**Hotel delivery robot**

**Who needs it**
- Hotels whose night staff carry small orders (drinks, towels, meals) to rooms.
- It drives from reception to a guest's door and hands over the order unattended.
- Volume: 3,000 a year.

**What it carries**
- Two guests' orders on one trip, each locked away from the other. One holds a box 280 mm wide, 280 mm high and 360 mm deep, the other a box 280 mm wide, 200 mm high and 360 mm deep; neither may be tipped on end.
- Payload 15 kg, 7.5 kg an order.
- 0.25 litres spilt inside must not reach the electronics.

**Handing over**
- A compartment opens within 4 s.
- A closing door presses on a hand with 75 N at most.
- Compartments stay locked without power. A 50 N tug at a door's edge opens no gap over 10 mm.

**Getting around**
- Passes 550 mm openings and turns round within a 700 mm circle.
- At most 1,100 mm high and 65 kg empty.
- Drives at 1.2 m/s or more. An emergency stop from top speed takes no more than 1 m.
- Ramps of 8 degrees, lift gaps of 35 mm, steps of 10 mm, loaded.
- Parks on those ramps without power.
- Carpet and polished stone, indoors, wiped down daily.

**Running**
- 8 hours on a charge, at an average draw of 75 W.
- With a dead robot on a level floor, one person with one hand tool can roll it away.

**Must fit**
- Existing charging docks: two contacts on the centre line, 68 and 88 mm above the floor, each meeting a face of 80 × 10 mm; 29 V, 6 A. The robot backs in.
- An emergency stop for the IEC 60947-5-1 panel hole, 22.3 mm.

# The design

**What the floor and the guest ask**

I size the drive for the heaviest robot allowed, 65 kg plus 15 kg, or 785 N. An 8 degree ramp then pulls back with 109 N (785 × sin 8°), and rolling adds about 16 N. A 10 mm step is harder, because a small wheel must climb it. At the guest's end the loads are light, but hands are close: door force and speed matter more than strength.

**Two bays in one column**

Side by side, two boxes 280 mm wide already need 560 mm, more than the doorway. One behind the other they need 720 mm, more than the turning circle. So the bays are stacked, 409 mm deep and 320 mm wide. The lower opening is 235 mm high from 253 mm above the floor, the upper 315 mm from 596 mm. The 108 mm between them houses both door motors.

The body is 420 × 490 mm with corners of radius 70 mm. With the drive wheels on its middle line, the corner sweeps 294 mm (224 to the corner's centre, plus 70), a 588 mm circle.

**Doors that pass each other**

A hinged door would swing 320 mm into the place where the guest stands. Sliding leaves stay within the body. The upper leaf goes down 328 mm, in front of the lower one; the lower leaf stands 10 mm further back and goes up 245 mm. Both openings clear fully. The price is that only one bay can be open at a time.

Each leaf hangs on two steel arms, which pass through slots beside the bays to miniature profile rails. One worm gear motor turns a cross shaft with a belt at each end, so both sides of the leaf move together. Its 0.65 N m on a 36-tooth pulley of 11.5 mm radius gives 57 N, and 100 rpm gives 120 mm/s. The worm is meant to hold the doors without current.

Going down, the lower leaf adds its weight, estimated under 10 N, so a hand could feel 67 N. The upper leaf sinks by itself. It hangs on sliders with 50 mm of lost motion, and rests on a hand on the sill with its own weight, about 11 N. Only if something holds it more than 50 mm above its lowest place does the drive press it down, with 68 N at most. The closing edges carry hollow silicone.

The upper leaf's lower edge is the one that a guest can grip. A steel bar bonded inside carries a tug to two hooks, which run in tracks of the extruded edge trims.

**Keeping the drive wheels on the floor**

Four castors and two middle drive wheels turn on the spot, but rigid drive wheels would fail: with the front castors on a 10 mm step, the middle rises 5 mm and the tyres hang. Each hub motor therefore sits on a swing arm with 15 mm of travel each way. A spring over the axle gives 100 N, and wheel and arm weigh about 35 N, so each tyre carries 135 N.

The pivot lies 98 mm ahead of the axle and 49 mm above the floor. Half of any forward thrust is thus added to the tyre's load, and half of any braking force is taken off.

The ramp needs 5.2 N m a wheel (125 N × 0.0825 m ÷ 2) against 7 N m rated. For the step, the front castors carry about 258 N. On 75 mm wheels that takes 239 N of push (258 × 25.5 ÷ 27.5), or 9.9 N m a wheel against a 15 N m peak, and friction of about 0.6. In reverse the tyres unload, so steps are climbed forwards only.

The castors screw up into 10 mm aluminium beams, which carry two 3 mm steel walls. One 12 mm shaft through these walls carries both arms.

**Stopping, and moving a dead robot**

Spring brakes of 8 N m in the hubs fall whenever current is off. At friction 0.6 the tyres skid first: each holds 62 N (0.6 × 135 ÷ 1.3). Both slow 80 kg at 1.56 m/s², which takes 0.72 m from 1.5 m/s.

Locked brakes would strand a robot with a flat battery. Two M8 screws, reached through the rear skirt with a 6 mm key, push the arms up. Of 11 turns, or 13.75 mm, the first 9 mm are free way; the rest lifts each tyre about 8 mm, and the robot rolls on its castors. A key switch releases the brakes while there is charge.

**Seeing far enough ahead**

A lidar scans at 211 mm through a slot under the bays. It misses table tops and stairs, so one depth camera looks up, one looks level, and three floor sensors watch for drops. Speed is held to the floor in sight. The level camera, 198 mm up, sees the floor 1.6 m ahead at only 7 degrees, and polished stone may return too little light.

**Where a spilt drink goes**

Each liner is one moulding, bonded to the front frame. Its floor falls toward a 5 mm lip, which holds about 0.35 litres (2.8 mm mean depth × 319 × 397 mm). What runs over falls into a gutter in the sill and drains outside. The steel tower floor closes the base's boards off from above.

**Sheet metal inside, mouldings outside**

At 3,000 a year, the large chassis parts are laser-cut and bent steel, 2 or 3 mm thick. Shelves and top plate are 5052 aluminium, and the posts are tapped 6063 extrusions. Small brackets made in larger numbers are blanked.

The covers need bosses, laps and screw wells. Thermoforming gives none of these in one piece, so they are injection moulded in ABS or PC-ABS, mostly 3 mm thick. The flanks of doors, skirts and rear skin have 0.6 degrees of draft, and the two skirts need slides for the screw seats on their flanks.

**Battery, cables and dock**

The bought 25.6 V, 25 Ah pack lies low between the wheels and comes out from below. It holds 640 Wh. A tenth is kept for the brake release, which leaves 576 Wh.

Motor leads follow the swing arms and bend near the pivots. One trunk climbs behind the liners to the door board, and another goes on to the cap, which parts at one plug. Two nickel-plated copper bars behind meet the dock; a diode keeps them dead away from it.

**Building it and getting back in**

The running gear is built as a unit and set on the floor plate, then castors, battery and boards follow. The tower goes on next: posts, side plates with their rails, door drives, shelves. The bays slide in from the front as one unit. Doors, top plate, wired cap and skins close it. In service the rear skin's four screws open the door board, and a nut driver on a motor's tail winds a door without current. A castor comes off with four screws from below. The upper belts are slow to reach, as the cap must come off too.

**Check against the brief**

- Boxes: met. The bays narrow to 315 mm wide, and to 313 and 233 mm high, at the back.
- Payload, 7.5 kg a bay: met. In the middle of its 350 mm span, 75 N stresses the 2 mm shelf to about 25 MPa even without its flanges (75 × 350 ÷ 4 ÷ 260 mm³), and 5052-H32 yields at 160 MPa or more.
- Spill: met when parked level. On a ramp or in a hard stop most of it leaves through the gutter; to be tested.
- Opening time: met by the lower door, 2.0 s. The upper takes 2.7 s if it sinks freely on its 11 N; to be tested.
- Closing force: 67 N by calculation, with the motor's current limited to its rated torque; that limit and the impact are to be tested.
- Locked without power: not shown. Worms of 40:1 usually lock, but their lead angle must be confirmed by the maker, and their hold tested on a shaking robot. If one creeps, its motor needs a brake.
- Tug of 50 N: the upper door's steel bar bends about 3 mm, and the hooks' play and the plastic round them add to that. The lower door has no steel bar; its edge stands 2 mm above the sill with little to grip. Both are to be tested; if the lower edge gives more than 10 mm, that door needs a bar as well.
- Opening and turning: met, 420 mm wide and a 588 mm circle.
- Height: met, 989 mm. The stop button makes the depth 503 mm.
- Mass: met, about 57 kg by my sum of parts, before the cables; to be weighed.
- Speed: the motors give 1.5 m/s. Down ramps the robot is held to 0.5 m/s, a miss there. On polished stone sight may hold it to about 0.9 m/s, a miss there; to be tested. If so, the level camera must move up into the cap, whose low front edge must grow to hold it. There it meets that floor at about 30 degrees; whether enough light comes back is to be tested too.
- Emergency stop: on the level 0.72 m plus the brakes' reaction; to be tested. Down an 8 degree ramp the tyres' 125 N barely exceeds the 109 N pull, and slows 80 kg at only 0.2 m/s². From 1.5 m/s that would take 5.6 m, so the robot slows to 0.5 m/s before each descent on its map, and stops in 0.63 m. I still count this as missed, since below a friction of about 0.5 it doesn't stop at all. Stronger springs must load the tyres more; how much is to be worked out, since the springs also take load off the castors.
- Ramps: met on torque, and forwards on grip, as the climb needs friction of about 0.4 (62 N ÷ 166 N a tyre). Parking nose down needs friction of about 0.5 and is to be tested; nose up is safer. The stronger springs must be sized for this too.
- Gaps: met if crossed square and forwards, when a castor dips 4.3 mm into 35 mm. In reverse the unloaded tyres may slip as it climbs out, which the stronger springs must prevent. Its 24 mm wheel would drop in if turned along the gap. That stays open: the castors need wheels wider than 35 mm, or the robot must be kept from turning there.
- Steps: to be tested, since friction of 0.6 is just enough. The stronger springs must add some reserve.
- Carpet and daily wiping: open. On a ramp the rated torque leaves about 60 N for rolling (2 × 7 ÷ 0.0825 − 109); the drag on carpet, and whether the hotel's cleaner cracks ABS and PC-ABS, are to be tested.
- Eight hours: missed, 7.7 h (576 Wh ÷ 75 W). The average draw is to be tested. The pack must grow to 30 Ah (600 Wh ÷ 0.9 ÷ 25.6 V = 26 Ah, plus 15% for ageing), and needs a larger hatch. Where it finds room is to be worked out: the pivot shaft lies 8 mm ahead of the pack, and the rear floor sensor's bracket 2 mm behind the hatch.
- Dead robot: met on level floors, with one key.
- Dock and stop button: met, with bars 80 × 10 mm overall at 68 and 88 mm, an 8 A fuse for the 6 A, and a 22.3 mm hole.

One weakness lies outside the targets. The robot is tall on a short base, and its sprung tyres carry 270 N of its 560 N when empty. About 47 N forward at the cap then lifts the rear castors (290 N × 153 ÷ 950 mm). A guest who leans there could tip it over, so the castors must move outward on a longer base, for which the 700 mm circle leaves up to 67 mm at each end. How far, and with how much ballast, is to be worked out for a push from any side and for a hard stop down a ramp, both with the stronger springs, which leave the castors less load to hold it upright; the swing arms may then need more travel on ramps.

The model that follows has none of these changes yet. All of them must be settled before its release.

design.py (build123d, millimetres) builds the pieces and their assembly, and ends with product, the parts list, where each made piece names the folder of its shop programs. Its other words: bodies: what moves as one, the first standing still; joins: how the copies of a body hold; joints: a tree, each at 0 in the pose drawn; stops: copies that meet at the end of a range; couples: gears, screws, belts and cables; rolls: how it runs on the floor; springs: their two ends; order: each copy with the way it comes from, and how far; show: about six seconds of the product at work; along: threaded on before the wire is fixed; carries: the load of its use; yearly: how many are made in a year; spec: the ratings, loads, sizes and flows of such a product; drives: what moves each axis; tools: tool points with their payload; harnesses: wires and cables with their ends, holds and runs, cut to length. Part 1 of 4:

FILE: design.py
"""Hotel delivery robot: two hub-motor wheels on swing arms, four castors, and two bays behind sliding doors."""

import math
from functools import cache

from build123d import *


X, Y, Z = Vector(1, 0, 0), Vector(0, 1, 0), Vector(0, 0, 1)
LEFT, RIGHT = SIDES = (1, -1)  # the robot's own sides, as signs of x
FRONT, REAR = ENDS = (-1, 1)  # signs of y
ON_BASE, HANGING = (Align.CENTER, Align.CENTER, Align.MIN), (Align.CENTER, Align.CENTER, Align.MAX)
PITCH = {3: 0.5, 4: 0.7, 5: 0.8, 6: 1, 8: 1.25}  # ISO metric coarse
CLEAR = {3: 3.4, 4: 4.5, 5: 5.5, 6: 6.6, 8: 8.5}
PILOT = 2.3  # for thread-forming screws of 2.9
CLINCH = {3: (4.2, 6.3, 1.5), 4: (5.4, 7.9, 2), 5: (6.4, 8.7, 2)}  # self-clinching nuts: hole, body, height
STANDOFF_HOLE, STANDOFF_H, GROMMET_HOLE, PCB = 4.2, 8, 25, 1.6

# Covers
WIDTH, DEPTH, CORNER, WALL, DRAFT = 420, 490, 70, 3, 0.6
SLOPE = math.tan(math.radians(DRAFT))
SKIRT_Z, SKIRT_TOP, SLOT_Z, SILL_Z, SILL_TOP = 30, 190, 198, 222, 241
SCAR_RELIEF = (16, 0.3)
TUCK_Z, TUCK_R, SKIRT_WIDEST = 44, 25, 60
SEAM_FOOT_Y, SLOT_Y = 5, -54
SKIRT_SCREW_Y, SKIRT_SCREW_Z, RECESS, RECESS_DEEP = (35, 110), 50, 16, 1.2
LAMP_Z, LAMP_H, LAMP_X, LAMP_END_Y, LAMP_END_LEAN, LENS_T = 157, 18, 78, 194, 30, 1.7
STOP_Z, STOP_DISH, STOP_DEEP, STOP_HEAD = 147, (44, 58), 8, (38, 8, 21)  # dish: floor, mouth; head: diameter, from, to
STOP_HOLE, STOP_NOTCH = 22.3, (3.2, 24.1)  # IEC 60947-5-1 panel hole with its key notch
SONAR_Z, SONAR_PITCH, SONAR_D = 181, 30, 10
VENT_Y, VENT_Z = (-10, 80), 208
LIDAR_Y, LIDAR_D = -175, 60
DAM_Y, DAM_T, DRAIN, DRAIN_X, KERB = -212, 2.2, (24, 4), (96, 126), 2  # the sill's gutter and its drains; the kerbs on the deck cover
DOOR_EDGE_Y, DOOR_STEP, UPPER_EDGE_Y, LOWER_EDGE_Y = -173, 10, -174, -196
UPPER_DOOR_Z, LOWER_DOOR_Z = (571, 923), (243, 595)  # over their soft edges
SOFT_H, SOFT_T, SOFT_WALL, SOFT_TAIL = 14, 6, 1.2, 8
SKIN_Z, SKIN_Y = (242, 903), (-163.5, 150)
CAP_Z, BROW_Z, BROW_Y = 904, 925, (-174, -206)
SCREEN_TILT, PLATEAU, PLATEAU_Y, PLATEAU_Z = 7, (292, 314, 24), -66, 969
SCREEN_Y, SCREEN_LIT, SCREEN_BODY, BEZEL = 56, (238, 143), (250, 152), (274, 176)  # along the plateau
CAMERA_Y, MIC_RING = -185, 28
PANEL_W, PANEL_Z = 260, (275, 884)  # sunk field of the rear skin

# Bays
BAY_W, BAY_DEEP, FRAME_Y, COLLAR = 320, 409, -221, 12
BAYS = {"lower": (253, 235), "upper": (596, 315)}  # floor, height
LIP, SPILL_LIP = 1.5, 5  # the frame stands proud of the liner, and at the floor holds back drips; more runs into the sill's gutter
LAP, LAP_T, BOND = 4, 1.4, 0.1  # the bonded half lap between them
MOUTH_Y, BACK_Y = FRAME_Y + COLLAR, FRAME_Y + BAY_DEEP + WALL
CHEEK_X, FRAME_EDGE_X, FRAME_TOP = (169, 173), 187, 929
BAY_LAMP = (100, 22)

# Chassis
FLOOR_Z, SLAB, THICK, THIN = 28, 10, 3, 2
WHEEL_D, WHEEL_W, TRACK, AXLE_D, AXLE_FLATS = 165, 45, 340, 17, 14
AXLE_Z = WHEEL_D / 2
CASTOR_X, CASTOR_Y, CASTOR_H, CASTOR_D, TRAIL, CASTOR_HOLES, CASTOR_ROOM = 135, 175, 100, 75, 22, 48, 66
CASTOR_PLATE, BEAM_Z = 62, CASTOR_H + THICK
BEAM_TOP = BEAM_Z + SLAB
SKIRT_RAIL_X, SKIRT_RAIL_NECK, SKIRT_RAIL_BOLT_Y = 195, 7, 94
WALL_X, WALL_Y, DECK_Z, DECK_X, DECK_WAIST, TAIL_Y = 82, 205, 150, 135, 127, 236
FLOOR_TOP, DECK_TOP = FLOOR_Z + THICK, DECK_Z + THIN
ARM_X, ARM_W, PIVOT_Y, PIVOT_Z, PIVOT_D, PIVOT_PLAY, SWING = 109, 42, -98, 49, 12, 0.06, 9
ARM_TOP, TUBE_L, TUBE_D, BUSH_D = AXLE_Z - AXLE_FLATS / 2, 45, 20, 14
BUMP_Y, BUMP_Z, BUMP_D, BUMP_L = -45, 60, 14, 8
CLAMP_L, CLAMP_W, CLAMP_H, CLAMP_GAP, CLAMP_BOLTS, SEAT_DEEP = 60, 40, 21, 0.2, (20, 44), 2
SPRING_D, SPRING_WIRE, SPRING_COILS, SPRING_FREE = 30, 2.5, 7, 83  # 2.7 N/mm and 100 N: the tyres carry half of the empty robot, the castors the rest
SEAT_D, SEAT_T, SPIGOT_D, SEAT_H = 32, 2, 24, 12
JACK_L, JACK_WAY, JACK_HOLE = 16, 4, 6.2  # the screw that preloads a spring, and how far it pushes the seat down
SOCKET_DEEP = JACK_L - THIN - THICK - JACK_WAY
SPRING_Z = ARM_TOP + CLAMP_GAP + CLAMP_H - SEAT_DEEP
SPRING_FITTED = DECK_Z - THICK - JACK_WAY - SEAT_T - SPRING_Z
LUG, LUG_Y = (30, 6, 48), 38  # on each swing arm, for the screw that lifts its wheel
LIFT_X, LIFT_Z, LIFT_TIP_Y, LIFT_L, LIFT_TURNS, LIFT_SWING = 100, 118, 50, 180, 11, 5  # 11 turns raise the arm 5 degrees and the tyre 8
LIFT_BLOCK, LIFT_BLOCK_Y, LIFT_BOLTS = (25, 20, 36), 70, 22
CLIP_X, CLIP_GROOVE, SHAFT_L = ARM_X + TUBE_L / 2 + 1.4, (11.5, 1.1), 274  # DIN 471 groove
BATTERY, BATTERY_Y, PAD_T, PAD_FITTED, STRAP_W = (148, 200, 106), 16, 6, 4, 44
BATTERY_LEAD_X, GAUGE_LEAD_X, LEAD_NOTCH = -34, -45, (-52, -16, 44)  # the hatch's notch for the leads: x from and to, and back from the pack
SUPPORT_X, SUPPORT_Y, SUPPORT_D, STUD_L, TOMMY_Z = 108, (-30, 180), 20, 16, 30
LIDAR_Z = 168
FLOOR_EYES, FLOOR_EYE_Z, FLOOR_EYE_DIP, FLOOR_EYE_W = ((32, -226, -75), (-32, -226, -105), (0, 196, 90)), 30, 20, 12  # x, y, heading
DEPTH_X, DEPTH_BODY = 51, (24, 22, 14)
DEPTH_AIMS = {RIGHT: (-240, 35), LEFT: (-244, 0)}  # y and rise: one looks up for overhangs, the other level, for the floor far ahead

# Tower
TOWER_Z, TOP_Z, FLANGE_Y = SILL_Z + WALL, 918, 234
TOWER_TOP = TOWER_Z + THIN
PLATE_X, POST, POST_Y = 175, 20, (-15, 165)
RAIL_X = PLATE_X + THIN
POST_X = RAIL_X + POST / 2
TRIM_PORT, SPACER_L = (199, -161), 15
SHELF_FRONT, SHELF_TAB_Y, SHELF_BACK = -200, -160, BACK_Y + 8
SKIN_SCREW_Z = [sum(SKIN_Z) / 2 + k * 270 for k in (-1, 0, 1)]

# Door drives
RAIL_Y, RAIL_H, CARRIAGE_HOLES = -140, 13, (20, 15)
BLADE_X = RAIL_X + RAIL_H
BELT_X, BELT_Y, BELT_W, BELT_PITCH, TEETH = 184.5, -70, 6, 2, 36  # GT2
PULLEY_R = TEETH * BELT_PITCH / (2 * math.pi)
GRIP_Y, GRIP_H, GRIP_T, GRIP_FLOOR, GRIP_SCREW_Y = (-110, -77), 16, 9, 1.8, (-102, -91)
YIELD, KEY_W, KEY_Z, KEY_PLAY = 50, 17, (-4.5, 19.5), 0.3  # the upper leaf's lost motion; the slider's key, from the clamp's screws
BLADE_PLAY = 0.5  # on each face of an upper door arm, between belt clamp and slider
PAD_Y, PAD_D, PAD_H, SWITCH_Y = -104, 10, 9, -119
CROSS_D, CROSS_PLAY, CROSS_L, FLAT_L = 8, 0.02, 323, 12
NUT_BAR, NUT_BAR_PITCH = (35, 12, 5), 20
GLIDE, FRAME_GLIDE, FRAME_GLIDE_Z, RUNNER_X = (240, 9, 2), (20, 20, 3), 560, 142
BRACE, BRACE_TURN = (4, 20), 70
SHOE_Z, SHOE_PITCH, SHOE_T, SHOE_HOOK = 634, 36, 2.5, (12.6, 15.6)
RAIL_PITCH, SWITCH_L = 25, 25
BEARING = (CROSS_D, 22, 7)  # 608
DOORS = {  # switches, shut and open: height, and the way to the sensing spot, which the arm covers only in the last 3.5 before shut
    "lower": dict(way=1, travel=245, grip=264, carriage=264, shaft=530, idler=244, rail=(233, 295), motor=RIGHT, switches=((241, 1), (532, -1)), foot_y=-196, bosses=(181, (252, 276))),
    "upper": dict(way=-1, travel=328, grip=914, carriage=882, shaft=566, idler=935, rail=(531, 385), motor=LEFT, switches=((905, -1), (558, -1)), foot_y=-182, bosses=(201, (870, 894))),
}

# Boards: length, width, hole pitches
BOARDS = {
    "power": (170, 90, 160, 80), "motion": (90, 80, 80, 70), "door": (140, 90, 130, 80), "lamp": (100, 36, 74, 0),
    "navigation": (110, 85, 100, 75), "display": (120, 80, 110, 70),
}
BOARD_AT = {"power": (0, 148), "motion": (72, 48), "navigation": (-66, 48), "display": (0, 135)}
DOOR_BOARD_Z, MIC_BOARD_D, MIC_BOARD_Z, MIC_SCREWS, DISPLAY_Z = 420, 74, 940, 32, 962
LAMP_BOARD_AT, LAMP_HOLE_UP = (122, 214, 164), 13
SERVO, SERVO_Y, FAN_Z, SPEAKER_Z = (130, 96, 30), -90, 189, 868


def grid(xs, ys, zs):
    return [Vector(x, y, z) for x in xs for y in ys for z in zs]


def both(*values):
    return [side * v for side in SIDES for v in values]


def board_holes(board, z):
    (x, y), (_, _, px, py) = BOARD_AT[board], BOARDS[board]
    return grid((x - px / 2, x + px / 2), (y - py / 2, y + py / 2), [z])


def facing(point, out, x_dir=None):
    """A place at the point, with its z along out."""
    return Location(Plane(origin=point, x_dir=x_dir or (Y if abs(Vector(out).X) > 0.9 else X), z_dir=out))


def shelf_place(bay):
    """A shelf follows the draft of its liner's floor, so that spills run to the front lip, where they are wiped up."""
    return Location((0, 0, BAYS[bay][0] - SPILL_LIP - WALL - MOUTH_Y * SLOPE), (DRAFT, 0, 0))


def skirt_screw(side, end, y, deep):
    """A place on the drafted flank of a skirt, z outward, so deep below its outer face."""
    return facing((side * (WIDTH / 2 - (y + SKIRT_WIDEST) * SLOPE), end * y, SKIRT_SCREW_Z), (side, end * SLOPE, 0), Z) * Pos(0, 0, -deep)


def bay_place(bay, y):
    """On the axis of a liner, z pointing into it."""
    floor, high = BAYS[bay]
    return facing((0, y, floor + (high + LIP - SPILL_LIP) / 2), Y, X)


def carried(place, points):
    return [(place * Pos(p)).position for p in points]


PLATEAU_PLACE = Location((0, PLATEAU_Y, PLATEAU_Z), (SCREEN_TILT, 0, 0))
SCREEN_PLACE = PLATEAU_PLACE * Pos(0, SCREEN_Y)
STOP_PLACE = facing((0, STOP_DEEP - DEPTH / 2, STOP_Z), -Y)
EYE_PLACES = [Location((x, y, FLOOR_TOP), heading) for x, y, heading in FLOOR_EYES]
EYE_ON_BRACKET = Pos(0, 0, FLOOR_EYE_Z - FLOOR_TOP) * Rot(0, FLOOR_EYE_DIP, 0)
DEPTH_PLACES = {side: Location((side * DEPTH_X, y, SLOT_Z), -90) * Rot(0, -rise, 0) for side, (y, rise) in DEPTH_AIMS.items()}

# Hole patterns, each on the face where its two pieces meet
CASTORS = {"front left": Location((CASTOR_X, -CASTOR_Y, 0)), "rear left": Location((CASTOR_X, CASTOR_Y, 0), 90),
           "rear right": Location((-CASTOR_X, CASTOR_Y, 0), 180), "front right": Location((-CASTOR_X, -CASTOR_Y, 0), 270)}
BRACKET_FEET = [Vector(24, 83, FLOOR_TOP), Vector(-83, -24, FLOOR_TOP)]
BRACKET_HOLES = [p for place in CASTORS.values() for p in carried(place, BRACKET_FEET)]
WALL_FEET = grid(both(99), both(60, 84), [FLOOR_TOP])
BEAM_HOLES = grid(both(69), both(17), [BEAM_TOP])  # from the middle of a castor beam
CASTOR_BOLTS = grid(both(CASTOR_HOLES / 2), both(CASTOR_HOLES / 2), [0])
STRAP_HOLES, TRAY_HOLES = [grid(both(x), [BATTERY_Y + v for v in both(BATTERY[1] / 2 + 12)], [FLOOR_Z]) for x in (12, 62)]
DECK_HOLES = grid(both(100), both(95, 160), [DECK_Z])
DECK_STANDOFFS = [p for board in ("power", "motion", "navigation") for p in board_holes(board, DECK_Z)]
BOARD_BUFFERS = [Vector(*BOARD_AT["power"], DECK_TOP) + Vector(p) for p in ((-12, 22), (-4, -37))]  # bear the push on fuses and plugs
DECK_TIE, WHEEL_TIES = (8, 35, DECK_TOP), grid(both(DECK_WAIST + 2 * THIN), [-96], [DECK_TOP - 13])
TOP_TIES = grid([80], (130, 30, -70), [TOP_Z + THIN])
PLATE_TIES = {"low": (-100, 400, Z), "high": (-100, 760, Z), "shelf": (-100, 640, Z), "middle": (-40, 505, Y), "window": (50, 520, Y), "rear": (140, 525, Y),
              "motor": (140, 550, Y)}  # y, z, along
ARM_TIE_Y = -68
SUPPORTS = grid(both(SUPPORT_X), SUPPORT_Y, [DECK_TOP])
COVER_HOLES = grid(both(118), (-172, -135), [DECK_TOP])
LIDAR_FEET = grid(both(52), (LIDAR_Y - 18, LIDAR_Y + 18), [DECK_TOP])
LIDAR_HOLES = grid(both(22), (LIDAR_Y - 22, LIDAR_Y + 22), [LIDAR_Z])
EYE_FEET, EYE_SCREWS = grid((-50, -37), [-6], [0]), grid((-5, -15), [FLOOR_EYE_W / 2], [17])
EYE_HOLES = [p for place in EYE_PLACES for p in carried(place, EYE_FEET)]
DEPTH_FEET = {side: grid([side * 75], (-196, -176), [DECK_TOP]) for side in SIDES}
DEPTH_SCREWS = {RIGHT: grid([-20], [-DEPTH_BODY[1] / 2], both(3.5)), LEFT: grid([-12], both(4), [-DEPTH_BODY[2] / 2])}  # in a camera's flank, and in its underside
LIFT_HOLES = grid([WALL_X], [LIFT_BLOCK_Y], [LIFT_Z + v for v in both(LIFT_BOLTS / 2)])
JACK_HOLES = grid(both(ARM_X), [0], [DECK_Z])
SERVO_HOLES = grid(both(SERVO[0] / 2 + 6), (SERVO_Y - 40, SERVO_Y + 40), [DECK_TOP])
PANEL_HOLES = grid(both(30), [TAIL_Y], (46, 139))
CONTACT, CONTACT_Z, CONTACT_SCREWS, BUTTON_Z, BUTTON_X = (80, 10), (68, 88), 60, 114, 28
WINDOW, WINDOW_Z, RING_T = (94, 76), 93, 0.8
TAIL_HOLES = grid(both(63), [TAIL_Y], [139])
DECK_GROMMETS, TRUNK_AT = grid(both(48), [211], [DECK_Z]), (45, 211)
SILL_HOLES = grid(both(130), (-180, 205), [TOWER_Z])
REAR_SKIN_HOLES = grid(both(105), [FLANGE_Y], (256, 894))
CAP_HOLES, CAP_PINS = grid(both(196), (12, 130), [TOP_Z + THIN]), grid(both(120), [-150], [TOP_Z + THIN])
SHELF_SIDE_HOLES, SHELF_BACK_HOLES = grid(both(PLATE_X), (SHELF_TAB_Y, *POST_Y), [11]), grid(both(110), [SHELF_BACK], [22])
POST_HOLE_Z = (430, 760, 895)
LINER_EARS = {"lower": (1,), "upper": (-1, 1)}  # below, above
SCREEN_BOLTS, SCREEN_DEEP, GASKET_T, GASKET_FITTED = (180, 120), 7, 2, 1.35


def skirt_rail_holes(side):
    return grid([side * SKIRT_RAIL_X], both(SKIRT_RAIL_BOLT_Y), [SKIRT_SCREW_Z])


def ear_holes(bay):
    reach = (BAYS[bay][1] + LIP + SPILL_LIP) / 2 + 9.5
    return grid(both(115), [MOUTH_Y], [bay_place(bay, 0).position.Z + way * reach for way in LINER_EARS[bay]])


def lamp_holes(side, end):
    x, y, z = LAMP_BOARD_AT
    return grid([side * x + v for v in both(BOARDS["lamp"][2] / 2)], [end * y], [z + LAMP_HOLE_UP])


def door_bosses(bay, sides=SIDES):
    x, heights = DOORS[bay]["bosses"]
    return grid([side * x for side in sides], [DOORS[bay]["foot_y"]], heights)


SHOE_BOSSES = grid(both(DOORS["upper"]["bosses"][0]), [DOORS["upper"]["foot_y"]], [SHOE_Z + v for v in both(SHOE_PITCH / 2)])


def rail_holes(bay, side):
    """Every second hole, the last, and those on both sides of the shut door's carriage."""
    (start, length), shut = DOORS[bay]["rail"], DOORS[bay]["carriage"]
    holes = range(start + 5, start + length, RAIL_PITCH)
    return grid([side * RAIL_X], [RAIL_Y], [z for z in holes if abs(z - shut) > 20 and (z in holes[::2] or z == holes[-1] or abs(z - shut) < 30)])


def motor_holes(bay):
    door = DOORS[bay]
    return grid([door["motor"] * RAIL_X], (BELT_Y - 13, BELT_Y + 35), (door["shaft"] - 15, door["shaft"] + 15))


def housing_holes(bay):
    door = DOORS[bay]
    return grid([-door["motor"] * PLATE_X], (BELT_Y - 20, BELT_Y + 20), [door["shaft"]])


def pad_holes(bay, side):
    """The end pads that the belt clamp meets with the door shut and open."""
    door, reach = DOORS[bay], (GRIP_H + PAD_D) / 2
    return grid([side * RAIL_X], [PAD_Y], (door["grip"] - door["way"] * reach, door["grip"] + door["way"] * (door["travel"] + reach)))


SWITCH_SOCKET, SWITCH_SLEEVE = Vector(8.5, 0, -2.5), 8
SWITCH_PLACES = [facing((RAIL_X, SWITCH_Y, z), X, Z * way) for door in DOORS.values() for z, way in door["switches"]]
SWITCH_HOLES = [place.position for place in SWITCH_PLACES]
SONAR_HOLES = grid(both(33), [8 - DEPTH / 2 + WALL], [SONAR_Z])
FAN_HOLES = grid(both(20), [DEPTH / 2 - WALL - 8], (FAN_Z - 20, FAN_Z + 20))
DOOR_BOARD_HOLES = grid(both(BOARDS["door"][2] / 2), [SHELF_BACK], [DOOR_BOARD_Z + v for v in both(BOARDS["door"][3] / 2)])
MIC_HOLES = grid([0], (CAMERA_Y - MIC_SCREWS / 2, CAMERA_Y + MIC_SCREWS / 2), [MIC_BOARD_Z])
SPEAKER_HOLES = grid(both(16.5), [FLANGE_Y], (SPEAKER_Z - 16.5, SPEAKER_Z + 16.5))


# Features that many pieces share; each works on the part that is being built.
def drill(d, points, way, deep=8, back=None):
    """Holes from each point along the way; without a depth given they go through a plate on either side of it."""
    back = (8 if deep == 8 else 0) if back is None else back
    with Locations(*[facing(Vector(p) - way * back, way) for p in points]):
        Cylinder(d / 2, deep + back, align=ON_BASE, mode=Mode.SUBTRACT)


def cones(d, points, way, length, draft=1, mode=Mode.ADD):
    """Drafted bosses or cored holes, d across at each point and growing along the way."""
    with Locations(*[facing(p, way) for p in points]):
        Cone(d / 2, d / 2 + length * math.tan(math.radians(draft)), length, align=ON_BASE, mode=mode)


def pilots(points, way, deep=9):
    cones(PILOT, points, way, deep, -0.5, Mode.SUBTRACT)


def block(x, y, z, mode=Mode.ADD):
    with Locations((sum(x) / 2, sum(y) / 2, sum(z) / 2)):
        Box(abs(x[1] - x[0]), abs(y[1] - y[0]), abs(z[1] - z[0]), mode=mode)


def outline(*points):
    """A closed outline; a third number rounds that corner."""
    turn = sum(a[0] * b[1] - a[1] * b[0] for a, b in zip(points, points[1:] + points[:1]))
    points = points if turn > 0 else points[::-1]
    with BuildSketch() as sketch:
        Polygon(*[p[:2] for p in points], align=None)
        for x, y, radius in (p for p in points if len(p) == 3):
            fillet(sketch.vertices().sort_by_distance((x, y, 0))[0], radius)
    return sketch.sketch


def mirrored(*points):
    """An outline from its half at +x."""
    return outline(*points, *[(-p[0], *p[1:]) for p in points[::-1]])


def rounded(length, width, radius):
    with BuildSketch() as sketch:
        RectangleRounded(length, width, radius)
    return sketch.sketch


def prism(place, sketch, length, draft=0, mode=Mode.ADD):
    """The sketch drawn out along the z of its place, narrowing by the draft."""
    extrude(place * sketch, amount=length, dir=Plane(place).z_dir if isinstance(place, Location) else place.z_dir, taper=draft, mode=mode)


def flange(start, stop, out, up, high, t, leg=None):
    """A square bend of inner radius t and its leg. start and stop lie on the sharp outer corner, and the sheet so far ends 2 t short of it.
    leg: the leg's outline in (along, up) from start, if it isn't a plain strip with round corners."""
    start, along = Vector(start), (Vector(stop) - Vector(start))
    with BuildSketch() as bend:
        Circle(2 * t)
        Circle(t, mode=Mode.SUBTRACT)
        Rectangle(2 * t, 2 * t, align=(Align.MIN, Align.MAX), mode=Mode.INTERSECT)
    extrude(Plane(start + (up - out) * 2 * t, out, out.cross(up)) * bend.sketch, amount=along.length, dir=along.normalized())
    leg = leg or outline((0, 2 * t), (along.length, 2 * t), (along.length, high, t), (0, high, t))
    extrude(Plane(start, along, along.cross(up)) * leg, amount=t, dir=-out)


def web(length, high, t):
    """A leg that runs on into another bend."""
    return outline((0, 2 * t), (length, 2 * t), (length, high - 2 * t), (0, high - 2 * t))


# The outer form, from which the covers are cut.
def u_plan(end, widest, inset):
    """The plan of one end of the body. Its flanks have draft toward that end, from the full width at y = widest."""
    nose, tail = end * (DEPTH / 2 - inset), -end * 120
    half = lambda y: WIDTH / 2 - inset - end * (y - widest) * SLOPE
    return mirrored((half(nose), nose, CORNER - inset), (half(tail), tail))


@cache
def u_body(end, widest, inset, z0, z1):
    with BuildPart() as body:
        prism(Plane.XY.offset(z0), u_plan(end, widest, inset), z1 - z0)
    return body.part


@cache
def tub(end, inset):
    """One end of the base, tucked in at its foot."""
    with BuildPart() as body:
        add(u_body(end, -end * SKIRT_WIDEST, inset, TUCK_Z - TUCK_R + inset, SILL_Z + 60))
        foot = body.edges().group_by(Axis.Z)[0].sort_by(Axis.Y, reverse=end == REAR)
        fillet(foot[:-1], TUCK_R - inset)
    return body.part


@cache
def cap_body(inset):
    """Rim, bevel, crown and the tilted plateau."""
    def level(length, width, radius, y, z, tilt, inward, down):
        less = inset * inward
        return (Location((0, y, z), (tilt, 0, 0)) * Pos(0, 0, -inset * down) * rounded(length - 2 * less, width - 2 * less, radius - less)).face()

    foot = level(WIDTH, DEPTH, CORNER, 0, CAP_Z - 2, 0, 1, 1)
    rim = level(WIDTH - 2, DEPTH - 2, CORNER - 1, 0, 951, 2, 1, 0.4)
    bevel = level(WIDTH - 10, DEPTH - 10, CORNER - 5, 0, 956, 2, 0.55, 0.95)
    crown = level(354, 400, 46, -32, 964, 4.4, 0.3, 1)
    plateau = level(*PLATEAU, PLATEAU_Y, PLATEAU_Z, SCREEN_TILT, 0.1, 1)
    with BuildPart() as body:
        loft([foot, rim, bevel], ruled=True)
        loft([bevel, crown, plateau])
    return body.part


def under_cap(lift):
    """What lies below the cap's lower edge, which rises over the door, seen from the side."""
    return outline((-300, 800), (300, 800), (300, CAP_Z + lift), (BROW_Y[0], CAP_Z + lift), (BROW_Y[1], BROW_Z + lift), (-300, BROW_Z + lift))


def make_cap():
    screen = SCREEN_PLACE.position
    window = (SCREEN_BODY[0] + 3, SCREEN_BODY[1] + 3)
    mics = [Vector(0, CAMERA_Y, MIC_BOARD_Z + 1) + p.position for p in PolarLocations(MIC_RING, 6)]
    with BuildPart() as coaming:  # the rib on which the screen brackets bear
        prism(facing((0, screen.Y, 1000), -Z, X), rounded(window[0] + 4.6, window[1] + 4.6, 4), 45, DRAFT)
        split(bisect_by=Plane(SCREEN_PLACE).offset(-SCREEN_DEEP), keep=Keep.TOP)
    with BuildPart() as room:
        add(cap_body(WALL))
        add(coaming.part, mode=Mode.SUBTRACT)
        cones(6, CAP_HOLES, Z, 70, DRAFT, Mode.SUBTRACT)  # screw bosses
        for p in CAP_PINS:  # ribs that stand on the top plate, each with a pin that finds its hole there
            prism(facing(p + Z * 50, -Z, X), rounded(24, 2.8, 1), 50, DRAFT, Mode.SUBTRACT)
        cones(3.6, CAP_PINS, Z, 50, DRAFT, Mode.SUBTRACT)
        cones(3.6, CAP_PINS, -Z, 4, -10, Mode.SUBTRACT)
        cones(6, board_holes("display", DISPLAY_Z), Z, 30, mode=Mode.SUBTRACT)  # bosses for the display computer
        cones(6, MIC_HOLES + mics, Z, 25, mode=Mode.SUBTRACT)  # board bosses and sound tubes
        cones(16, [(0, CAMERA_Y, MIC_BOARD_Z + 1)], Z, 25, mode=Mode.SUBTRACT)
    with BuildPart() as cap:
        add(cap_body(0))
        add(room.part, mode=Mode.SUBTRACT)
        extrude(Plane.YZ * under_cap(0), amount=WIDTH, both=True, mode=Mode.SUBTRACT)
        prism(Pos(0, screen.Y, 955), rounded(*window, 2), 45, DRAFT, Mode.SUBTRACT)
        pilots(CAP_HOLES, Z, 12)
        pilots(MIC_HOLES, Z, 8.5)
        pilots(board_holes("display", DISPLAY_Z), Z, 12)
        cones(2.6, mics, Z, 25, -DRAFT, Mode.SUBTRACT)
        cones(12.5, [(0, CAMERA_Y, MIC_BOARD_Z + 1)], Z, 25, -DRAFT, Mode.SUBTRACT)
    return cap.part


def under_brow():
    """The side view within which the upper door stays 2 clear of the cap."""
    return Plane.YZ * outline((-300, 0), (0, 0), (0, CAP_Z - 2), (BROW_Y[0], CAP_Z - 2), (BROW_Y[1], BROW_Z - 2), (BROW_Y[1], 1000), (-300, 1000))


def door_leaf(step, heights, edge, bosses):
    with BuildPart() as room:
        add(u_body(FRONT, DOOR_EDGE_Y, step + WALL, heights[0] - 1, heights[1] + 1))
        cones(6, bosses, -Y, 40, DRAFT, Mode.SUBTRACT)  # bosses for arms and shoes
        for p in bosses:
            prism(facing(p + X * math.copysign(10, p.X) - Y * 40, Y, X), rounded(16, 2.4, 0.7), 39, DRAFT, Mode.SUBTRACT)
        for k in range(-2, 3):  # stiffening ribs
            prism(facing((0, step + WALL - DEPTH / 2, sum(heights) / 2 + 70 * k), Y, X), rounded(270, 1.8, 0.5), 4, 2, Mode.SUBTRACT)
    with BuildPart() as leaf:
        add(u_body(FRONT, DOOR_EDGE_Y, step, *heights))
        add(room.part, mode=Mode.SUBTRACT)
        split(bisect_by=Plane(Y * edge, z_dir=-Y))
        extrude(under_brow(), amount=WIDTH, both=True, mode=Mode.INTERSECT)
        pilots(bosses, -Y)
    return leaf.part


def make_upper_door():
    return door_leaf(0, (UPPER_DOOR_Z[0] + SOFT_H, UPPER_DOOR_Z[1] - SOFT_H), UPPER_EDGE_Y, door_bosses("upper") + SHOE_BOSSES)


def make_lower_door():
    inside, (foot, top) = DOOR_STEP + WALL - DEPTH / 2, LOWER_DOOR_Z
    with BuildPart() as door:
        add(door_leaf(DOOR_STEP, LOWER_DOOR_Z, LOWER_EDGE_Y, door_bosses("lower")))
        for x in both(RUNNER_X):  # runners that back the leaf against felt on the front frame, with 1 of play
            prism(facing((x, inside, (foot + top) / 2 + 11), Y, Z), rounded(top - foot - 28, 1.8, 0.5), FRAME_Y - FRAME_GLIDE[2] - 1 - inside, 1)
        prism(facing((0, -DEPTH / 2, foot), Y, X), rounded(BAY_W + 1.4, 2 * SOFT_H, 0.5), 30, mode=Mode.SUBTRACT)  # for the soft edge
    return door.part


def soft_edge(step, tip, way, tail):
    """A hollow profile along a leaf's edge, which gives way to a finger; way: from its tip to the leaf. Its tail is bonded inside the leaf."""
    def band(outer, inner, start, stop):
        z0, z1 = sorted((tip + way * start, tip + way * stop))
        return u_body(FRONT, DOOR_EDGE_Y, step + outer, z0, z1) - u_body(FRONT, DOOR_EDGE_Y, step + inner, z0 - 1, z1 + 1)

    with BuildPart() as edge:
        add(band(0, SOFT_T, 0, SOFT_H))
        add(band(SOFT_WALL, SOFT_T - SOFT_WALL, SOFT_WALL, SOFT_H - SOFT_WALL), mode=Mode.SUBTRACT)
        if tail:
            add(band(WALL, WALL + SOFT_WALL, SOFT_H, SOFT_H + SOFT_TAIL))
    return edge.part


def make_top_edge():
    with BuildPart() as edge:
        add(soft_edge(0, UPPER_DOOR_Z[1], -1, True))
        split(bisect_by=Plane(Y * (sum(BROW_Y) / 2), z_dir=-Y))
        extrude(under_brow(), amount=WIDTH, both=True, mode=Mode.INTERSECT)
    return edge.part


def make_middle_edge():
    with BuildPart() as edge:
        add(soft_edge(0, UPPER_DOOR_Z[0], 1, False))
        split(bisect_by=Plane(Y * UPPER_EDGE_Y, z_dir=-Y))
    return edge.part


def make_bottom_edge():
    with BuildPart() as edge:
        add(soft_edge(DOOR_STEP, LOWER_DOOR_Z[0], 1, True))
        block(both(BAY_W / 2), both(DEPTH), (0, 1000), Mode.INTERSECT)
    return edge.part


BRACE_Z, BRACE_R = UPPER_DOOR_Z[0] + SOFT_H + BRACE[1] / 2, CORNER - WALL - BRACE[0] / 2


def brace_corner():
    """The centre of the upper door's left corner."""
    return u_plan(FRONT, DOOR_EDGE_Y, WALL).edges().filter_by(GeomType.CIRCLE).sort_by(Axis.X)[-1].arc_center + Z * BRACE_Z


def make_door_brace():
    """A flat bar bonded inside the upper door's free edge, which carries a pull there to the two shoes"""
    corner = brace_corner()
    with BuildPart() as brace:
        with BuildSketch(Plane(corner - Y * BRACE_R, Y, X)) as section:
            Rectangle(*BRACE)
        revolve(axis=Axis(corner, Z), revolution_arc=BRACE_TURN)
        extrude(section.sketch, amount=-corner.X)
        mirror(about=Plane.YZ)
    return brace.part


SHOE_NECK = (-1, 1.4)


def shoe_core():
    """The room under a shoe's hook, open through its foot."""
    with BuildPart() as core:
        prism(Pos(SHOE_NECK[0] - 1.6, 0, -1), rounded(3.5, 28, 0.5), SHOE_HOOK[0] + 1, DRAFT)
    return core.part


def make_door_shoe():
    """z = 0 lies on the upper door's bosses; its hook points inward, behind the lip of the edge trim's track"""
    with BuildPart() as shoe:
        prism(Pos(-1.2, 0), rounded(10.4, SHOE_PITCH + 8, 2), SHOE_T)
        prism(Pos(SHOE_NECK[1] - 2.7, 0, SHOE_T), rounded(5.6, 26, 1), SHOE_HOOK[1] - SHOE_T, DRAFT)
        add(shoe_core(), mode=Mode.SUBTRACT)
        chamfer(shoe.edges().group_by(Axis.Z)[-1], 0.5)
        drill(CLEAR[3], grid([0], both(SHOE_PITCH / 2), [0]), Z, SHOE_T)
    return shoe.part


def make_side_skin():
    """x runs along the robot's y, the show face lies on z = 0; turned over, it serves the other side."""
    (front, back), high, deep = SKIN_Y, SKIN_Z[1] - SKIN_Z[0], WIDTH / 2 - POST_X - POST / 2
    section = outline((front, 0, 1), (back, 0, 1), (back + 0.3, 2.5 - deep), (POST_Y[1] + 8, 2.5 - deep), (POST_Y[1] + 8, -deep),  # screw flange
                      (back - 2.2, -deep), (back - 2.5, -WALL), (front + 2.6, -WALL), (front + 2.4, -5.2),
                      (front - 4, -5.2), (front - 4, -2.7), (front - 0.1, -2.7))  # tongue for the edge trim
    with BuildPart() as skin:
        extrude(Plane.XZ * section, amount=high / 2, both=True)
        prism(facing((POST_Y[0], 0, -WALL), -Z, X), rounded(1.8, high - 30, 0.5), deep - WALL, DRAFT)  # bears on the front post
        for k in range(-2, 3):  # ribs
            prism(facing((0, 150 * k, -WALL), -Z, X), rounded(270, 1.8, 0.5), 6, 1)
        drill(CLEAR[4], [(POST_Y[1], z - sum(SKIN_Z) / 2, -deep) for z in SKIN_SCREW_Z], Z)
    return skin.part


def screw_wells(points, deep):
    """Sunk seats for M4 screws in a rear cover, whose floors bear on a flange."""
    cones(14, points, Y, deep - 1)
    cones(9.5, [p + Y * 2.5 for p in points], Y, deep, mode=Mode.SUBTRACT)
    drill(CLEAR[4], points, Y)


def make_rear_skin():
    edge, field = SKIN_Y[1] + 1, facing((0, DEPTH / 2, sum(PANEL_Z) / 2), -Y, X)
    with BuildPart() as skin:
        add(u_body(REAR, edge, 0, *SKIN_Z))
        add(u_body(REAR, edge, WALL, SKIN_Z[0] - 1, SKIN_Z[1] + 1), mode=Mode.SUBTRACT)
        split(bisect_by=Plane(Y * edge, z_dir=Y))
        prism(field * Pos(0, 0, WALL), rounded(PANEL_W + 6, PANEL_Z[1] - PANEL_Z[0] + 4, 12), 1)
        prism(field, rounded(PANEL_W, PANEL_Z[1] - PANEL_Z[0], 10), 1, mode=Mode.SUBTRACT)
        with BuildSketch(Plane((0, DEPTH / 2, SPEAKER_Z), X, -Y)):  # sound and air slots
            with GridLocations(78, 6, 3, 3):
                SlotOverall(72, 3)
        extrude(amount=6, mode=Mode.SUBTRACT)
        screw_wells(REAR_SKIN_HOLES, DEPTH / 2 - FLANGE_Y)
    return skin.part


def frame_plan(inset):
    """The front frame from above: its face, the two cheeks and the flats beside the door slots."""
    flat = DOOR_EDGE_Y - WALL + inset
    return mirrored((CHEEK_X[0] - inset, FRAME_Y + inset, 5 - inset), (CHEEK_X[1] - inset, flat, 1 + inset), (260, flat), (260, 0))


def bay_section(bay, grow):
    """The inside of a liner at its mouth, grown all round."""
    return rounded(BAY_W + 2 * (LIP + grow), BAYS[bay][1] + LIP + SPILL_LIP + 2 * grow, 12 + LIP + grow)


def make_front_frame():
    with BuildPart() as frame:
        prism(Plane.XY.offset(SKIN_Z[0]), frame_plan(0), FRAME_TOP - SKIN_Z[0])
        prism(Plane.XY, frame_plan(WALL), 1000, mode=Mode.SUBTRACT)
        block(both(FRAME_EDGE_X), both(DEPTH), (0, 1000), Mode.INTERSECT)
        for bay, (floor, high) in BAYS.items():
            prism(bay_place(bay, FRAME_Y + WALL), bay_section(bay, WALL + 0.1), COLLAR - WALL, DRAFT)
            prism(bay_place(bay, MOUTH_Y), bay_section(bay, LAP_T), LAP, 1)  # tongue
            prism(bay_place(bay, MOUTH_Y + LAP) * Rot(180, 0, 0), bay_section(bay, 0), COLLAR - WALL + LAP, DRAFT, Mode.SUBTRACT)
            prism(facing((0, MOUTH_Y + LAP, floor + high), -Y, X), rounded(BAY_LAMP[0] + 8, 10, 1), LAP, 2, Mode.SUBTRACT)
            prism(facing((0, FRAME_Y, floor + high / 2), Y, X), rounded(BAY_W + 0.2, high + 0.2, 11), WALL, 1, Mode.SUBTRACT)
            cones(6, ear_holes(bay), -Y, COLLAR - WALL)
            pilots(ear_holes(bay), -Y)
    return frame.part


def liner_body(bay, grow, past=0):
    with BuildPart() as body:
        prism(bay_place(bay, MOUTH_Y - past), bay_section(bay, grow + past * SLOPE), BAY_DEEP - COLLAR + grow + past, DRAFT)
        fillet(body.edges().group_by(Axis.Y)[-1], 6 + grow)
    return body.part


def liner(bay):
    floor, high = BAYS[bay]
    bosses = carried(shelf_place(bay), SHELF_BACK_HOLES) + (DOOR_BOARD_HOLES if bay == "lower" else [])
    with BuildPart() as box:
        add(liner_body(bay, WALL))
        for p in ear_holes(bay):  # ears for the front frame
            prism(facing(p + Z * math.copysign(2, floor + high / 2 - p.Z), Y, X), rounded(20, 14, 2), WALL)
        add(liner_body(bay, 0, 1), mode=Mode.SUBTRACT)
        prism(bay_place(bay, MOUTH_Y), bay_section(bay, LAP_T + BOND), LAP + BOND, 1, Mode.SUBTRACT)  # rebate for the frame's tongue
        drill(CLEAR[3], ear_holes(bay), Y, WALL)
        cones(6, bosses, -Y, SHELF_BACK - BACK_Y + 1)
        pilots(bosses, -Y, 8.5)
        cones(3.8, [(0, SHELF_BACK, floor + high / 2)], -Y, SHELF_BACK - BACK_Y + 1)  # gate stub
        notch = mirrored((BAY_LAMP[0] / 2 + 0.6, MOUTH_Y - 1), (BAY_LAMP[0] / 2 + 0.1, MOUTH_Y + BAY_LAMP[1] + 0.2))
        prism(Plane.XY.offset(floor + high - 5), notch, 15, mode=Mode.SUBTRACT)  # the bay lamp slides in here
    return box.part


def make_lower_liner():
    return liner("lower")


def make_upper_liner():
    return liner("upper")


def sill_body(inset):
    with BuildPart() as body:
        prism(facing(Z * SILL_TOP, -Z, X), rounded(WIDTH - 2 * inset, DEPTH - 2 * inset, CORNER - inset), SILL_TOP - SILL_Z - inset, 1)
        fillet(body.edges().group_by(Axis.Z)[0], 4.5 - inset)
    return body.part


def make_sill():
    """Its front is a gutter under the bay mouths, shut off from the tower by a dam, and drained over the deck cover's shoulder to the outside."""
    with BuildPart() as room:
        add(sill_body(WALL))
        prism(Pos(0, DAM_Y, TOWER_Z), rounded(WIDTH, DAM_T, 0.5), SILL_TOP - TOWER_Z, DRAFT, Mode.SUBTRACT)
    with BuildPart() as sill:
        add(sill_body(0))
        add(room.part, mode=Mode.SUBTRACT)
        for x in both(*DRAIN_X):
            prism(Pos(x, WALL + 0.5 + (DRAIN[1] - DEPTH) / 2, SILL_Z), rounded(*DRAIN, 1.5), 2 * WALL, 1, Mode.SUBTRACT)
        drill(GROMMET_HOLE + 5, [(*TRUNK_AT, SILL_Z)], Z, WALL)
        prism(Plane.XY.offset(SILL_Z), mirrored((195, SLOT_Y + 8, 8), (195, 176, 4), (124, 176, 4), (124, 197, 4), (100, 220, 8)), WALL, mode=Mode.SUBTRACT)
        drill(CLEAR[4], SILL_HOLES, Z)
        drill(7, grid(both(TRIM_PORT[0]), [TRIM_PORT[1]], [SILL_Z]), Z, WALL)
    return sill.part


def camera_notch(side):
    with BuildPart() as notch:
        prism(Pos(side * DEPTH_X, -DEPTH / 2, SKIRT_TOP - WALL), rounded(DEPTH_BODY[1] + 1.6, 2 * DEPTH_BODY[0] + 4, 1), DEPTH_BODY[2], -1)
    return notch.part


def make_deck_cover():
    plan = lambda inset: u_plan(FRONT, SKIRT_WIDEST, inset)
    with BuildPart() as room:
        prism(Plane.XY.offset(SKIRT_TOP - WALL), plan(WALL + 2), SLOT_Z - SKIRT_TOP, 2)
        fillet(room.edges().group_by(Axis.Z)[-1], 2.5)
    with BuildPart() as cover:
        prism(Plane.XY.offset(SKIRT_TOP), plan(0), SLOT_Z - SKIRT_TOP)
        fillet(cover.edges().group_by(Axis.Z)[-1], 7.5)
        prism(Plane.XY.offset(SKIRT_TOP - WALL), plan(WALL + 0.2), WALL)  # lip inside the skirt
        add(room.part, mode=Mode.SUBTRACT)
        split(bisect_by=Plane((0, SLOT_Y, SKIRT_TOP), z_dir=(0, -1, -0.02)))
        prism(Pos(0, SLOT_Y - 2, SLOT_Z), rounded(WIDTH - 20, WALL, 1), SILL_Z - SLOT_Z - 0.5, 1)  # back of the lidar slot
        cones(LIDAR_D + 2 + 2 * KERB, [(0, LIDAR_Y, SLOT_Z)], Z, KERB, -2)  # kerbs keep spills out of each opening
        cones(11 + 2 * KERB, [(p.X, p.Y, SLOT_Z) for p in COVER_HOLES], Z, KERB, -2)
        cones(LIDAR_D + 2, [(0, LIDAR_Y, SLOT_Z - WALL)], Z, WALL + KERB, mode=Mode.SUBTRACT)
        for side in SIDES:  # the depth cameras look out through the front edge, below the lidar's plane
            prism(Pos(side * DEPTH_X, 18.5 - DEPTH / 2, SLOT_Z), rounded(DEPTH_BODY[1] + 2 + 2 * KERB, 19, 1), KERB, 2)
            add(camera_notch(side), mode=Mode.SUBTRACT)
        block(both(40), (-DEPTH / 2, 8 - DEPTH / 2), (SKIRT_TOP - WALL, SKIRT_TOP), Mode.SUBTRACT)  # lets the sonar out with the skirt
        block(both(SCAR_RELIEF[0] / 2), (-DEPTH / 2, 8 - DEPTH / 2), (SKIRT_TOP, SKIRT_TOP + SCAR_RELIEF[1]), Mode.SUBTRACT)  # clears the skirt's gate scar
        cones(14, COVER_HOLES, Z, SLOT_Z - DECK_TOP - 1)
        cones(9.5, [p + Z * 2.5 for p in COVER_HOLES], Z, SLOT_Z - DECK_TOP, mode=Mode.SUBTRACT)
        drill(CLEAR[4], COVER_HOLES, Z)
    return cover.part


@cache
def lamp_window(side, end, grow):
    """Round at its inner end, and cut on a slant where it has wrapped round the corner."""
    lean = math.radians(LAMP_END_LEAN)
    with BuildPart() as window:
        with BuildSketch(Plane((side * (LAMP_X + 80), end * (DEPTH / 2 + WALL), LAMP_Z), X, Y * -end)):
            SlotOverall(160 + 2 * grow, LAMP_H + 2 * grow)
        extrude(amount=CORNER, taper=DRAFT)
        split(bisect_by=Plane((0, end * LAMP_END_Y, LAMP_Z), z_dir=(0, end * math.cos(lean), math.sin(lean))).offset(-grow))
    return window.part


def lamp_layer(side, end, outer, grow):
    """A lens, or the rebate that it is bonded into."""
    with BuildPart() as layer:
        add(u_body(end, -end * SKIRT_WIDEST, outer, 100, 200))
        add(u_body(end, -end * SKIRT_WIDEST, LENS_T, 99, 201), mode=Mode.SUBTRACT)
        add(lamp_window(side, end, grow), mode=Mode.INTERSECT)
    return layer.part


def skirt(end, side_view):
    with BuildPart() as room:
        add(tub(end, WALL))
        cones(6, lamp_holes(LEFT, end) + lamp_holes(RIGHT, end), Y * end, 35, DRAFT, Mode.SUBTRACT)
    with BuildPart() as shell:
        add(tub(end, 0))
        add(room.part, mode=Mode.SUBTRACT)
        extrude(Plane.YZ * side_view, amount=WIDTH, both=True, mode=Mode.INTERSECT)
        for side in SIDES:
            add(lamp_layer(side, end, -2, 0), mode=Mode.SUBTRACT)
            add(lamp_window(side, end, -3), mode=Mode.SUBTRACT)
            pilots(lamp_holes(side, end), Y * end)
            for y in SKIRT_SCREW_Y:
                prism(skirt_screw(side, end, y, -0.5) * Rot(180, 0, 0), rounded(RECESS, RECESS, 2), RECESS_DEEP + 0.5, 5, Mode.SUBTRACT)
                drill(CLEAR[4], [skirt_screw(side, end, y, 2).position], X)
    return shell.part


def stop_dish(grow, high):
    """The hollow round the stop button, grown into the skirt, from its floor to so high above it."""
    floor, mouth = (d / 2 + grow for d in STOP_DISH)
    flare = (mouth - floor) / STOP_DEEP
    return STOP_PLACE * Pos(0, 0, -grow) * Solid.make_cone(floor - grow * flare / 2, floor + high * flare, high + grow)


def make_front_skirt():
    with BuildPart() as front:
        add(skirt(FRONT, outline((-300, SKIRT_Z), (SEAM_FOOT_Y, SKIRT_Z), (SLOT_Y, SKIRT_TOP), (-300, SKIRT_TOP))))
        add(stop_dish(WALL, STOP_DEEP - 2))
        add(stop_dish(0, STOP_DEEP + 1), mode=Mode.SUBTRACT)
        drill(STOP_HOLE, [STOP_PLACE.position], Y)
        block(both(STOP_NOTCH[0] / 2), (STOP_PLACE.position.Y, STOP_PLACE.position.Y + WALL), (STOP_Z, STOP_Z + STOP_NOTCH[1] - STOP_HOLE / 2), Mode.SUBTRACT)
        drill(SONAR_D + 0.4, grid(both(SONAR_PITCH / 2), [-DEPTH / 2], [SONAR_Z]), Y, WALL)
        cones(6, SONAR_HOLES, -Y, 9)
        pilots(SONAR_HOLES, -Y, 8.5)
    return front.part


def make_rear_skirt():
    with BuildPart() as rear:
        add(skirt(REAR, outline((300, SKIRT_Z), (SEAM_FOOT_Y + 1, SKIRT_Z), (SLOT_Y + 1, SKIRT_TOP), (SLOT_Y + 1, SLOT_Z + 1), (SLOT_Y - 8, SILL_Z - 0.5), (300, SILL_Z - 0.5))))
        with BuildSketch(Plane.YZ):  # air inlets
            with Locations(*[(y, VENT_Z) for y in VENT_Y]):
                with GridLocations(7, 0, 7, 1):
                    SlotOverall(16, 3, rotation=90)
        extrude(amount=WIDTH, both=True, mode=Mode.SUBTRACT)
        with BuildSketch(Plane((0, DEPTH / 2, 0), X, -Y)):  # window for the rear panel and fan grille
            with Locations((0, WINDOW_Z)):
                RectangleRounded(*WINDOW, 6)
            with Locations((0, FAN_Z)):
                with GridLocations(0, 6, 1, 5):
                    SlotOverall(46, 3)
        extrude(amount=WALL, mode=Mode.SUBTRACT)
        drill(10, grid(both(LIFT_X), [DEPTH / 2], [LIFT_Z]), -Y, WALL)  # for the key to the lift screws
        cones(6, FAN_HOLES, Y, 9)
        pilots(FAN_HOLES, Y, 8.5)
        screw_wells(TAIL_HOLES, DEPTH / 2 - TAIL_Y)
    return rear.part


def make_left_lens():
    return lamp_layer(LEFT, FRONT, 0, -0.2)


def make_right_lens():
    return lamp_layer(RIGHT, FRONT, 0, -0.2)


def make_edge_trim():
    """The pale strip beside the doors. Its rear groove takes the side skin's tongue, and its front track the upper door's shoe; its screw port lies on the z axis."""
    x, y = TRIM_PORT
    track = [(199.4, -172, 0.5), (199.4, -169.8, 0.5), (196.4, -169.8, 0.4), (196.4, -165.9, 0.4), (203.1, -165.9, 0.4), (203.1, -172, 0.5)]
    points = [(195, -172, 0.5), *track, (210, -172, 1), (210, -164.2, 0.5), (207.5, -164.2, 0.5), (207.5, -169, 0.5), (204.6, -169, 0.5), (204.6, -161, 0.5),
              (202.5, -157, 1), (195, -157, 1)]
    length = SKIN_Z[1] - SKIN_Z[0]
    with BuildPart() as trim:
        prism(Pos(-x, -y), outline(*points), length)
        drill(2.5, [(0, 0, 0)], Z, length)
        drill(3, [(0, 0, 0)], Z, 10)
        drill(3, [(0, 0, length)], -Z, 10)
    return trim.part


def make_rear_panel():
    """Carries the charging bars and the service buttons in the skirt's window"""
    face = DEPTH / 2 - THICK
    with BuildPart() as panel:
        prism(facing((0, TAIL_Y, WINDOW_Z), Y, X), rounded(106, 106, 6), 2.5)
        prism(facing((0, TAIL_Y + 2.5, WINDOW_Z), Y, X), rounded(WINDOW[0] - 1, WINDOW[1] - 1, 6), face - TAIL_Y - 2.5, 3)
        prism(facing((0, TAIL_Y, WINDOW_Z), Y, X), rounded(WINDOW[0] - 6, WINDOW[1] - 6, 4), face - TAIL_Y - 2.5, 3, Mode.SUBTRACT)
        drill(CLEAR[4], PANEL_HOLES + grid(both(CONTACT_SCREWS / 2), [face], CONTACT_Z), Y)
        drill(16.2, grid((-BUTTON_X, 0, BUTTON_X), [face], [BUTTON_Z]), Y)
    return panel.part


# Chassis
def taps(d, points, way, deep):
    return [{"male": False, "d": d, "pitch": PITCH[d], "from": list(Vector(p)), "to": list(Vector(p) + way * deep)} for p in points]


def tap(threads):
    for thread in threads:
        way = Vector(thread["to"]) - Vector(thread["from"])
        drill(thread["d"], [thread["from"]], way.normalized(), way.length, 0)


def bridge(points, normal, along):
    """Two slots beside each point, for a cable tie round the bar between them."""
    with BuildSketch(*[Plane(facing(p, normal, along)) for p in points]) as slots:
        with GridLocations(0, 9, 1, 2):
            SlotOverall(7, 3)
    extrude(slots.sketch, amount=4, both=True, mode=Mode.SUBTRACT)

def post_heights(y):
    """The heights of the screws through a side plate at y: first those of the shelves."""
    return [round((shelf_place(bay) * Pos(0, y, SHELF_SIDE_HOLES[0].Z)).position.Z, 1) for bay in BAYS] + list(POST_HOLE_Z)


def nuts(d, points, out, t):
    """Clinch nuts on the far face of a sheet of thickness t, for screws that enter at the points."""
    return [(d, p + out * t, out) for p in points]


def clinch_holes(seats):
    for d, seat, out in seats:
        drill(CLINCH[d][0], [seat], -out, THICK)


def side_plate_nuts(side):
    out = X * side
    found = nuts(5, grid([side * PLATE_X], [SHELF_TAB_Y], post_heights(SHELF_TAB_Y)[:2]), out, THIN) + nuts(3, SWITCH_HOLES if side == LEFT else [], -out, THIN)
    for bay, door in DOORS.items():
        found += nuts(3, rail_holes(bay, side) + pad_holes(bay, side), -out, THIN)
        found += nuts(4, housing_holes(bay), out, THIN) if door["motor"] != side else []
    return found


CLINCHED = {
    "Floor plate": nuts(5, TRAY_HOLES, Z, THICK) + nuts(4, PANEL_HOLES[::2], -Y, THICK) + nuts(3, EYE_HOLES, -Z, THICK)
    + [nut for side in SIDES for nut in nuts(4, skirt_rail_holes(side), X * -side, THICK)],
    "Chassis wall": nuts(5, [p for p in WALL_FEET if p.X > 0], Z, THICK),
    "Deck": nuts(4, LIDAR_FEET + DEPTH_FEET[RIGHT] + DEPTH_FEET[LEFT] + SERVO_HOLES + COVER_HOLES, -Z, THIN) + nuts(4, PANEL_HOLES[1::2] + TAIL_HOLES, -Y, THIN),
    "Tower floor": nuts(4, SILL_HOLES, Z, THIN) + nuts(4, REAR_SKIN_HOLES[::2], -Y, THIN),
    "Top plate": nuts(4, REAR_SKIN_HOLES[1::2], -Y, THIN),
    "Left side plate": side_plate_nuts(LEFT),
    "Right side plate": side_plate_nuts(RIGHT),
}
SKIRT_SEATS = [Plane(skirt_screw(LEFT, end, y, WALL)) for end in ENDS for y in SKIRT_SCREW_Y]
CLAMP_HOLES = grid(both(CLAMP_BOLTS[0] / 2), both(CLAMP_BOLTS[1] / 2), [0])
SUPPORT_L, POST_L, TRIM_L = TOWER_Z - DECK_TOP, TOP_Z - TOWER_TOP, SKIN_Z[1] - SKIN_Z[0]
TAPS = {
    "Castor beam": taps(6, [p + Vector(x, 0, BEAM_TOP) for x in both(CASTOR_X) for p in CASTOR_BOLTS], -Z, SLAB) + taps(5, BEAM_HOLES, -Z, SLAB),
    "Skirt rail": [t for seat in SKIRT_SEATS for t in taps(4, [seat.origin], -seat.z_dir, 13)],  # tapped right through
    "Swing arm": [t for side in SIDES for t in taps(6, [(side * ARM_W / 2, BUMP_Y, BUMP_Z)], X * -side, THICK)],  # a lock nut behind it adds 5 of thread
    "Axle clamp": taps(5, CLAMP_HOLES, Z, CLAMP_H),
    "Chassis wall": taps(6, JACK_HOLES[:1], -Z, THICK),
    "Lift block": taps(8, [(LIFT_X - WALL_X - THICK, LIFT_BLOCK[1] / 2, 0)], -Y, LIFT_BLOCK[1]) + taps(5, grid([0], [0], both(LIFT_BOLTS / 2)), X, LIFT_BLOCK[0]),
    "Tower support": taps(6, [(0, 0, SUPPORT_L)], -Z, 14) + [{"male": True, "d": 8, "pitch": PITCH[8], "from": [0, 0, -3], "to": [0, 0, -STUD_L]}],
    "Edge trim": taps(3, [(0, 0, 0)], Z, 10) + taps(3, [(0, 0, TRIM_L)], -Z, 10),
    "Idler nut bar": taps(5, grid(both(NUT_BAR_PITCH / 2), [0], [0]), Z, NUT_BAR[2]),
}


for name, y in zip(("Front post", "Rear post"), POST_Y):
    TAPS[name] = taps(6, [(0, 0, 0)], Z, 18) + taps(6, [(0, 0, POST_L)], -Z, 18) + taps(5, grid([-POST / 2], [0], [z - TOWER_TOP for z in post_heights(y)]), X, POST)
TAPS["Rear post"] += taps(4, grid([POST / 2], [0], [z - TOWER_TOP for z in SKIN_SCREW_Z]), -X, POST)


def make_floor_plate():
    wing, well, spine, nose, tab = 128, (143, 84), 70, 226, 42
    edge = SKIRT_RAIL_X - 2 * THICK
    quarter = [(well[0], well[1], 6), (edge, well[1]), (edge, wing), (184, wing), (166, 111, 8), (104, 111, 20), (spine, 145, 20), (spine, nose, 8)]
    with BuildPart() as plate:
        prism(Plane.XY.offset(FLOOR_Z), mirrored((tab, 25 - nose, 3), (tab, -nose, 3), *[(p[0], -p[1], *p[2:]) for p in quarter[::-1]], *quarter, (tab, nose), (tab, TAIL_Y - 2 * THICK)), THICK)
        flange((-tab, TAIL_Y, FLOOR_Z), (tab, TAIL_Y, FLOOR_Z), Y, Z, 25, THICK)
        for side in SIDES:  # tabs for the skirt rails
            for end in ENDS:
                flange((side * SKIRT_RAIL_X, end * well[1], FLOOR_Z), (side * SKIRT_RAIL_X, end * wing, FLOOR_Z), X * side, Z, 31, THICK)
        for hatch in (rounded(BATTERY[0] + 7, BATTERY[1] + 4, 2), rounded(STRAP_W + 3, BATTERY[1] + 44, 2)):  # the battery comes in from below
            prism(Pos(0, BATTERY_Y, FLOOR_Z), hatch, THICK, mode=Mode.SUBTRACT)
        prism(Pos(sum(LEAD_NOTCH[:2]) / 2, BATTERY_Y + BATTERY[1] / 2, FLOOR_Z), rounded(LEAD_NOTCH[1] - LEAD_NOTCH[0], 2 * LEAD_NOTCH[2], 8), THICK, mode=Mode.SUBTRACT)  # for its leads
        drill(10, [p + Vector(x, 0, FLOOR_Z) for x in both(ARM_X) for p in CLAMP_HOLES], Z)  # for the key to the axle clamps
        prism(EYE_PLACES[-1] * Pos(-2, 0, -THICK), rounded(44, 30, 3), THICK, mode=Mode.SUBTRACT)  # for the rear floor sensor
        drill(CLEAR[5], WALL_FEET + BRACKET_HOLES, Z)
        clinch_holes(CLINCHED["Floor plate"])
    return plate.part


def make_skirt_rail():
    """Bridges the left wheel well and backs both skirts; with it off, the hub motor slides out of its clamp."""
    end, neck, bolt = 122, SKIRT_RAIL_X + SKIRT_RAIL_NECK, SKIRT_RAIL_BOLT_Y
    face = lambda y: tuple(skirt_screw(LEFT, REAR, y, WALL).position)[:2]
    half = [face(bolt - 7), (neck, bolt - 7, 2), (neck, bolt + 7, 2), face(bolt + 7), (*face(end), 2), (SKIRT_RAIL_X, end, 2)]
    with BuildPart() as rail:
        prism(Plane.XY.offset(SKIRT_SCREW_Z - SLAB / 2), outline(*[(p[0], -p[1], *p[2:]) for p in half[::-1]], (face(0)[0], 0), *half), SLAB)
        drill(CLEAR[4], skirt_rail_holes(LEFT), X)
        tap(TAPS["Skirt rail"])
    return rail.part


def make_castor_beam():
    """Lies on two castor brackets and carries the chassis walls."""
    half, end, shoulder, waist = CASTOR_PLATE / 2 + 2, CASTOR_X + CASTOR_PLATE / 2 + 2, 58, 15
    with BuildPart() as beam:
        quarter = [(shoulder - half + waist, waist, 10), (shoulder, half, 10), (end, half, 6)]
        prism(Plane.XY.offset(BEAM_Z), mirrored(*[(x, -y, r) for x, y, r in quarter], *quarter[::-1]), SLAB)
        tap(TAPS["Castor beam"])
    return beam.part
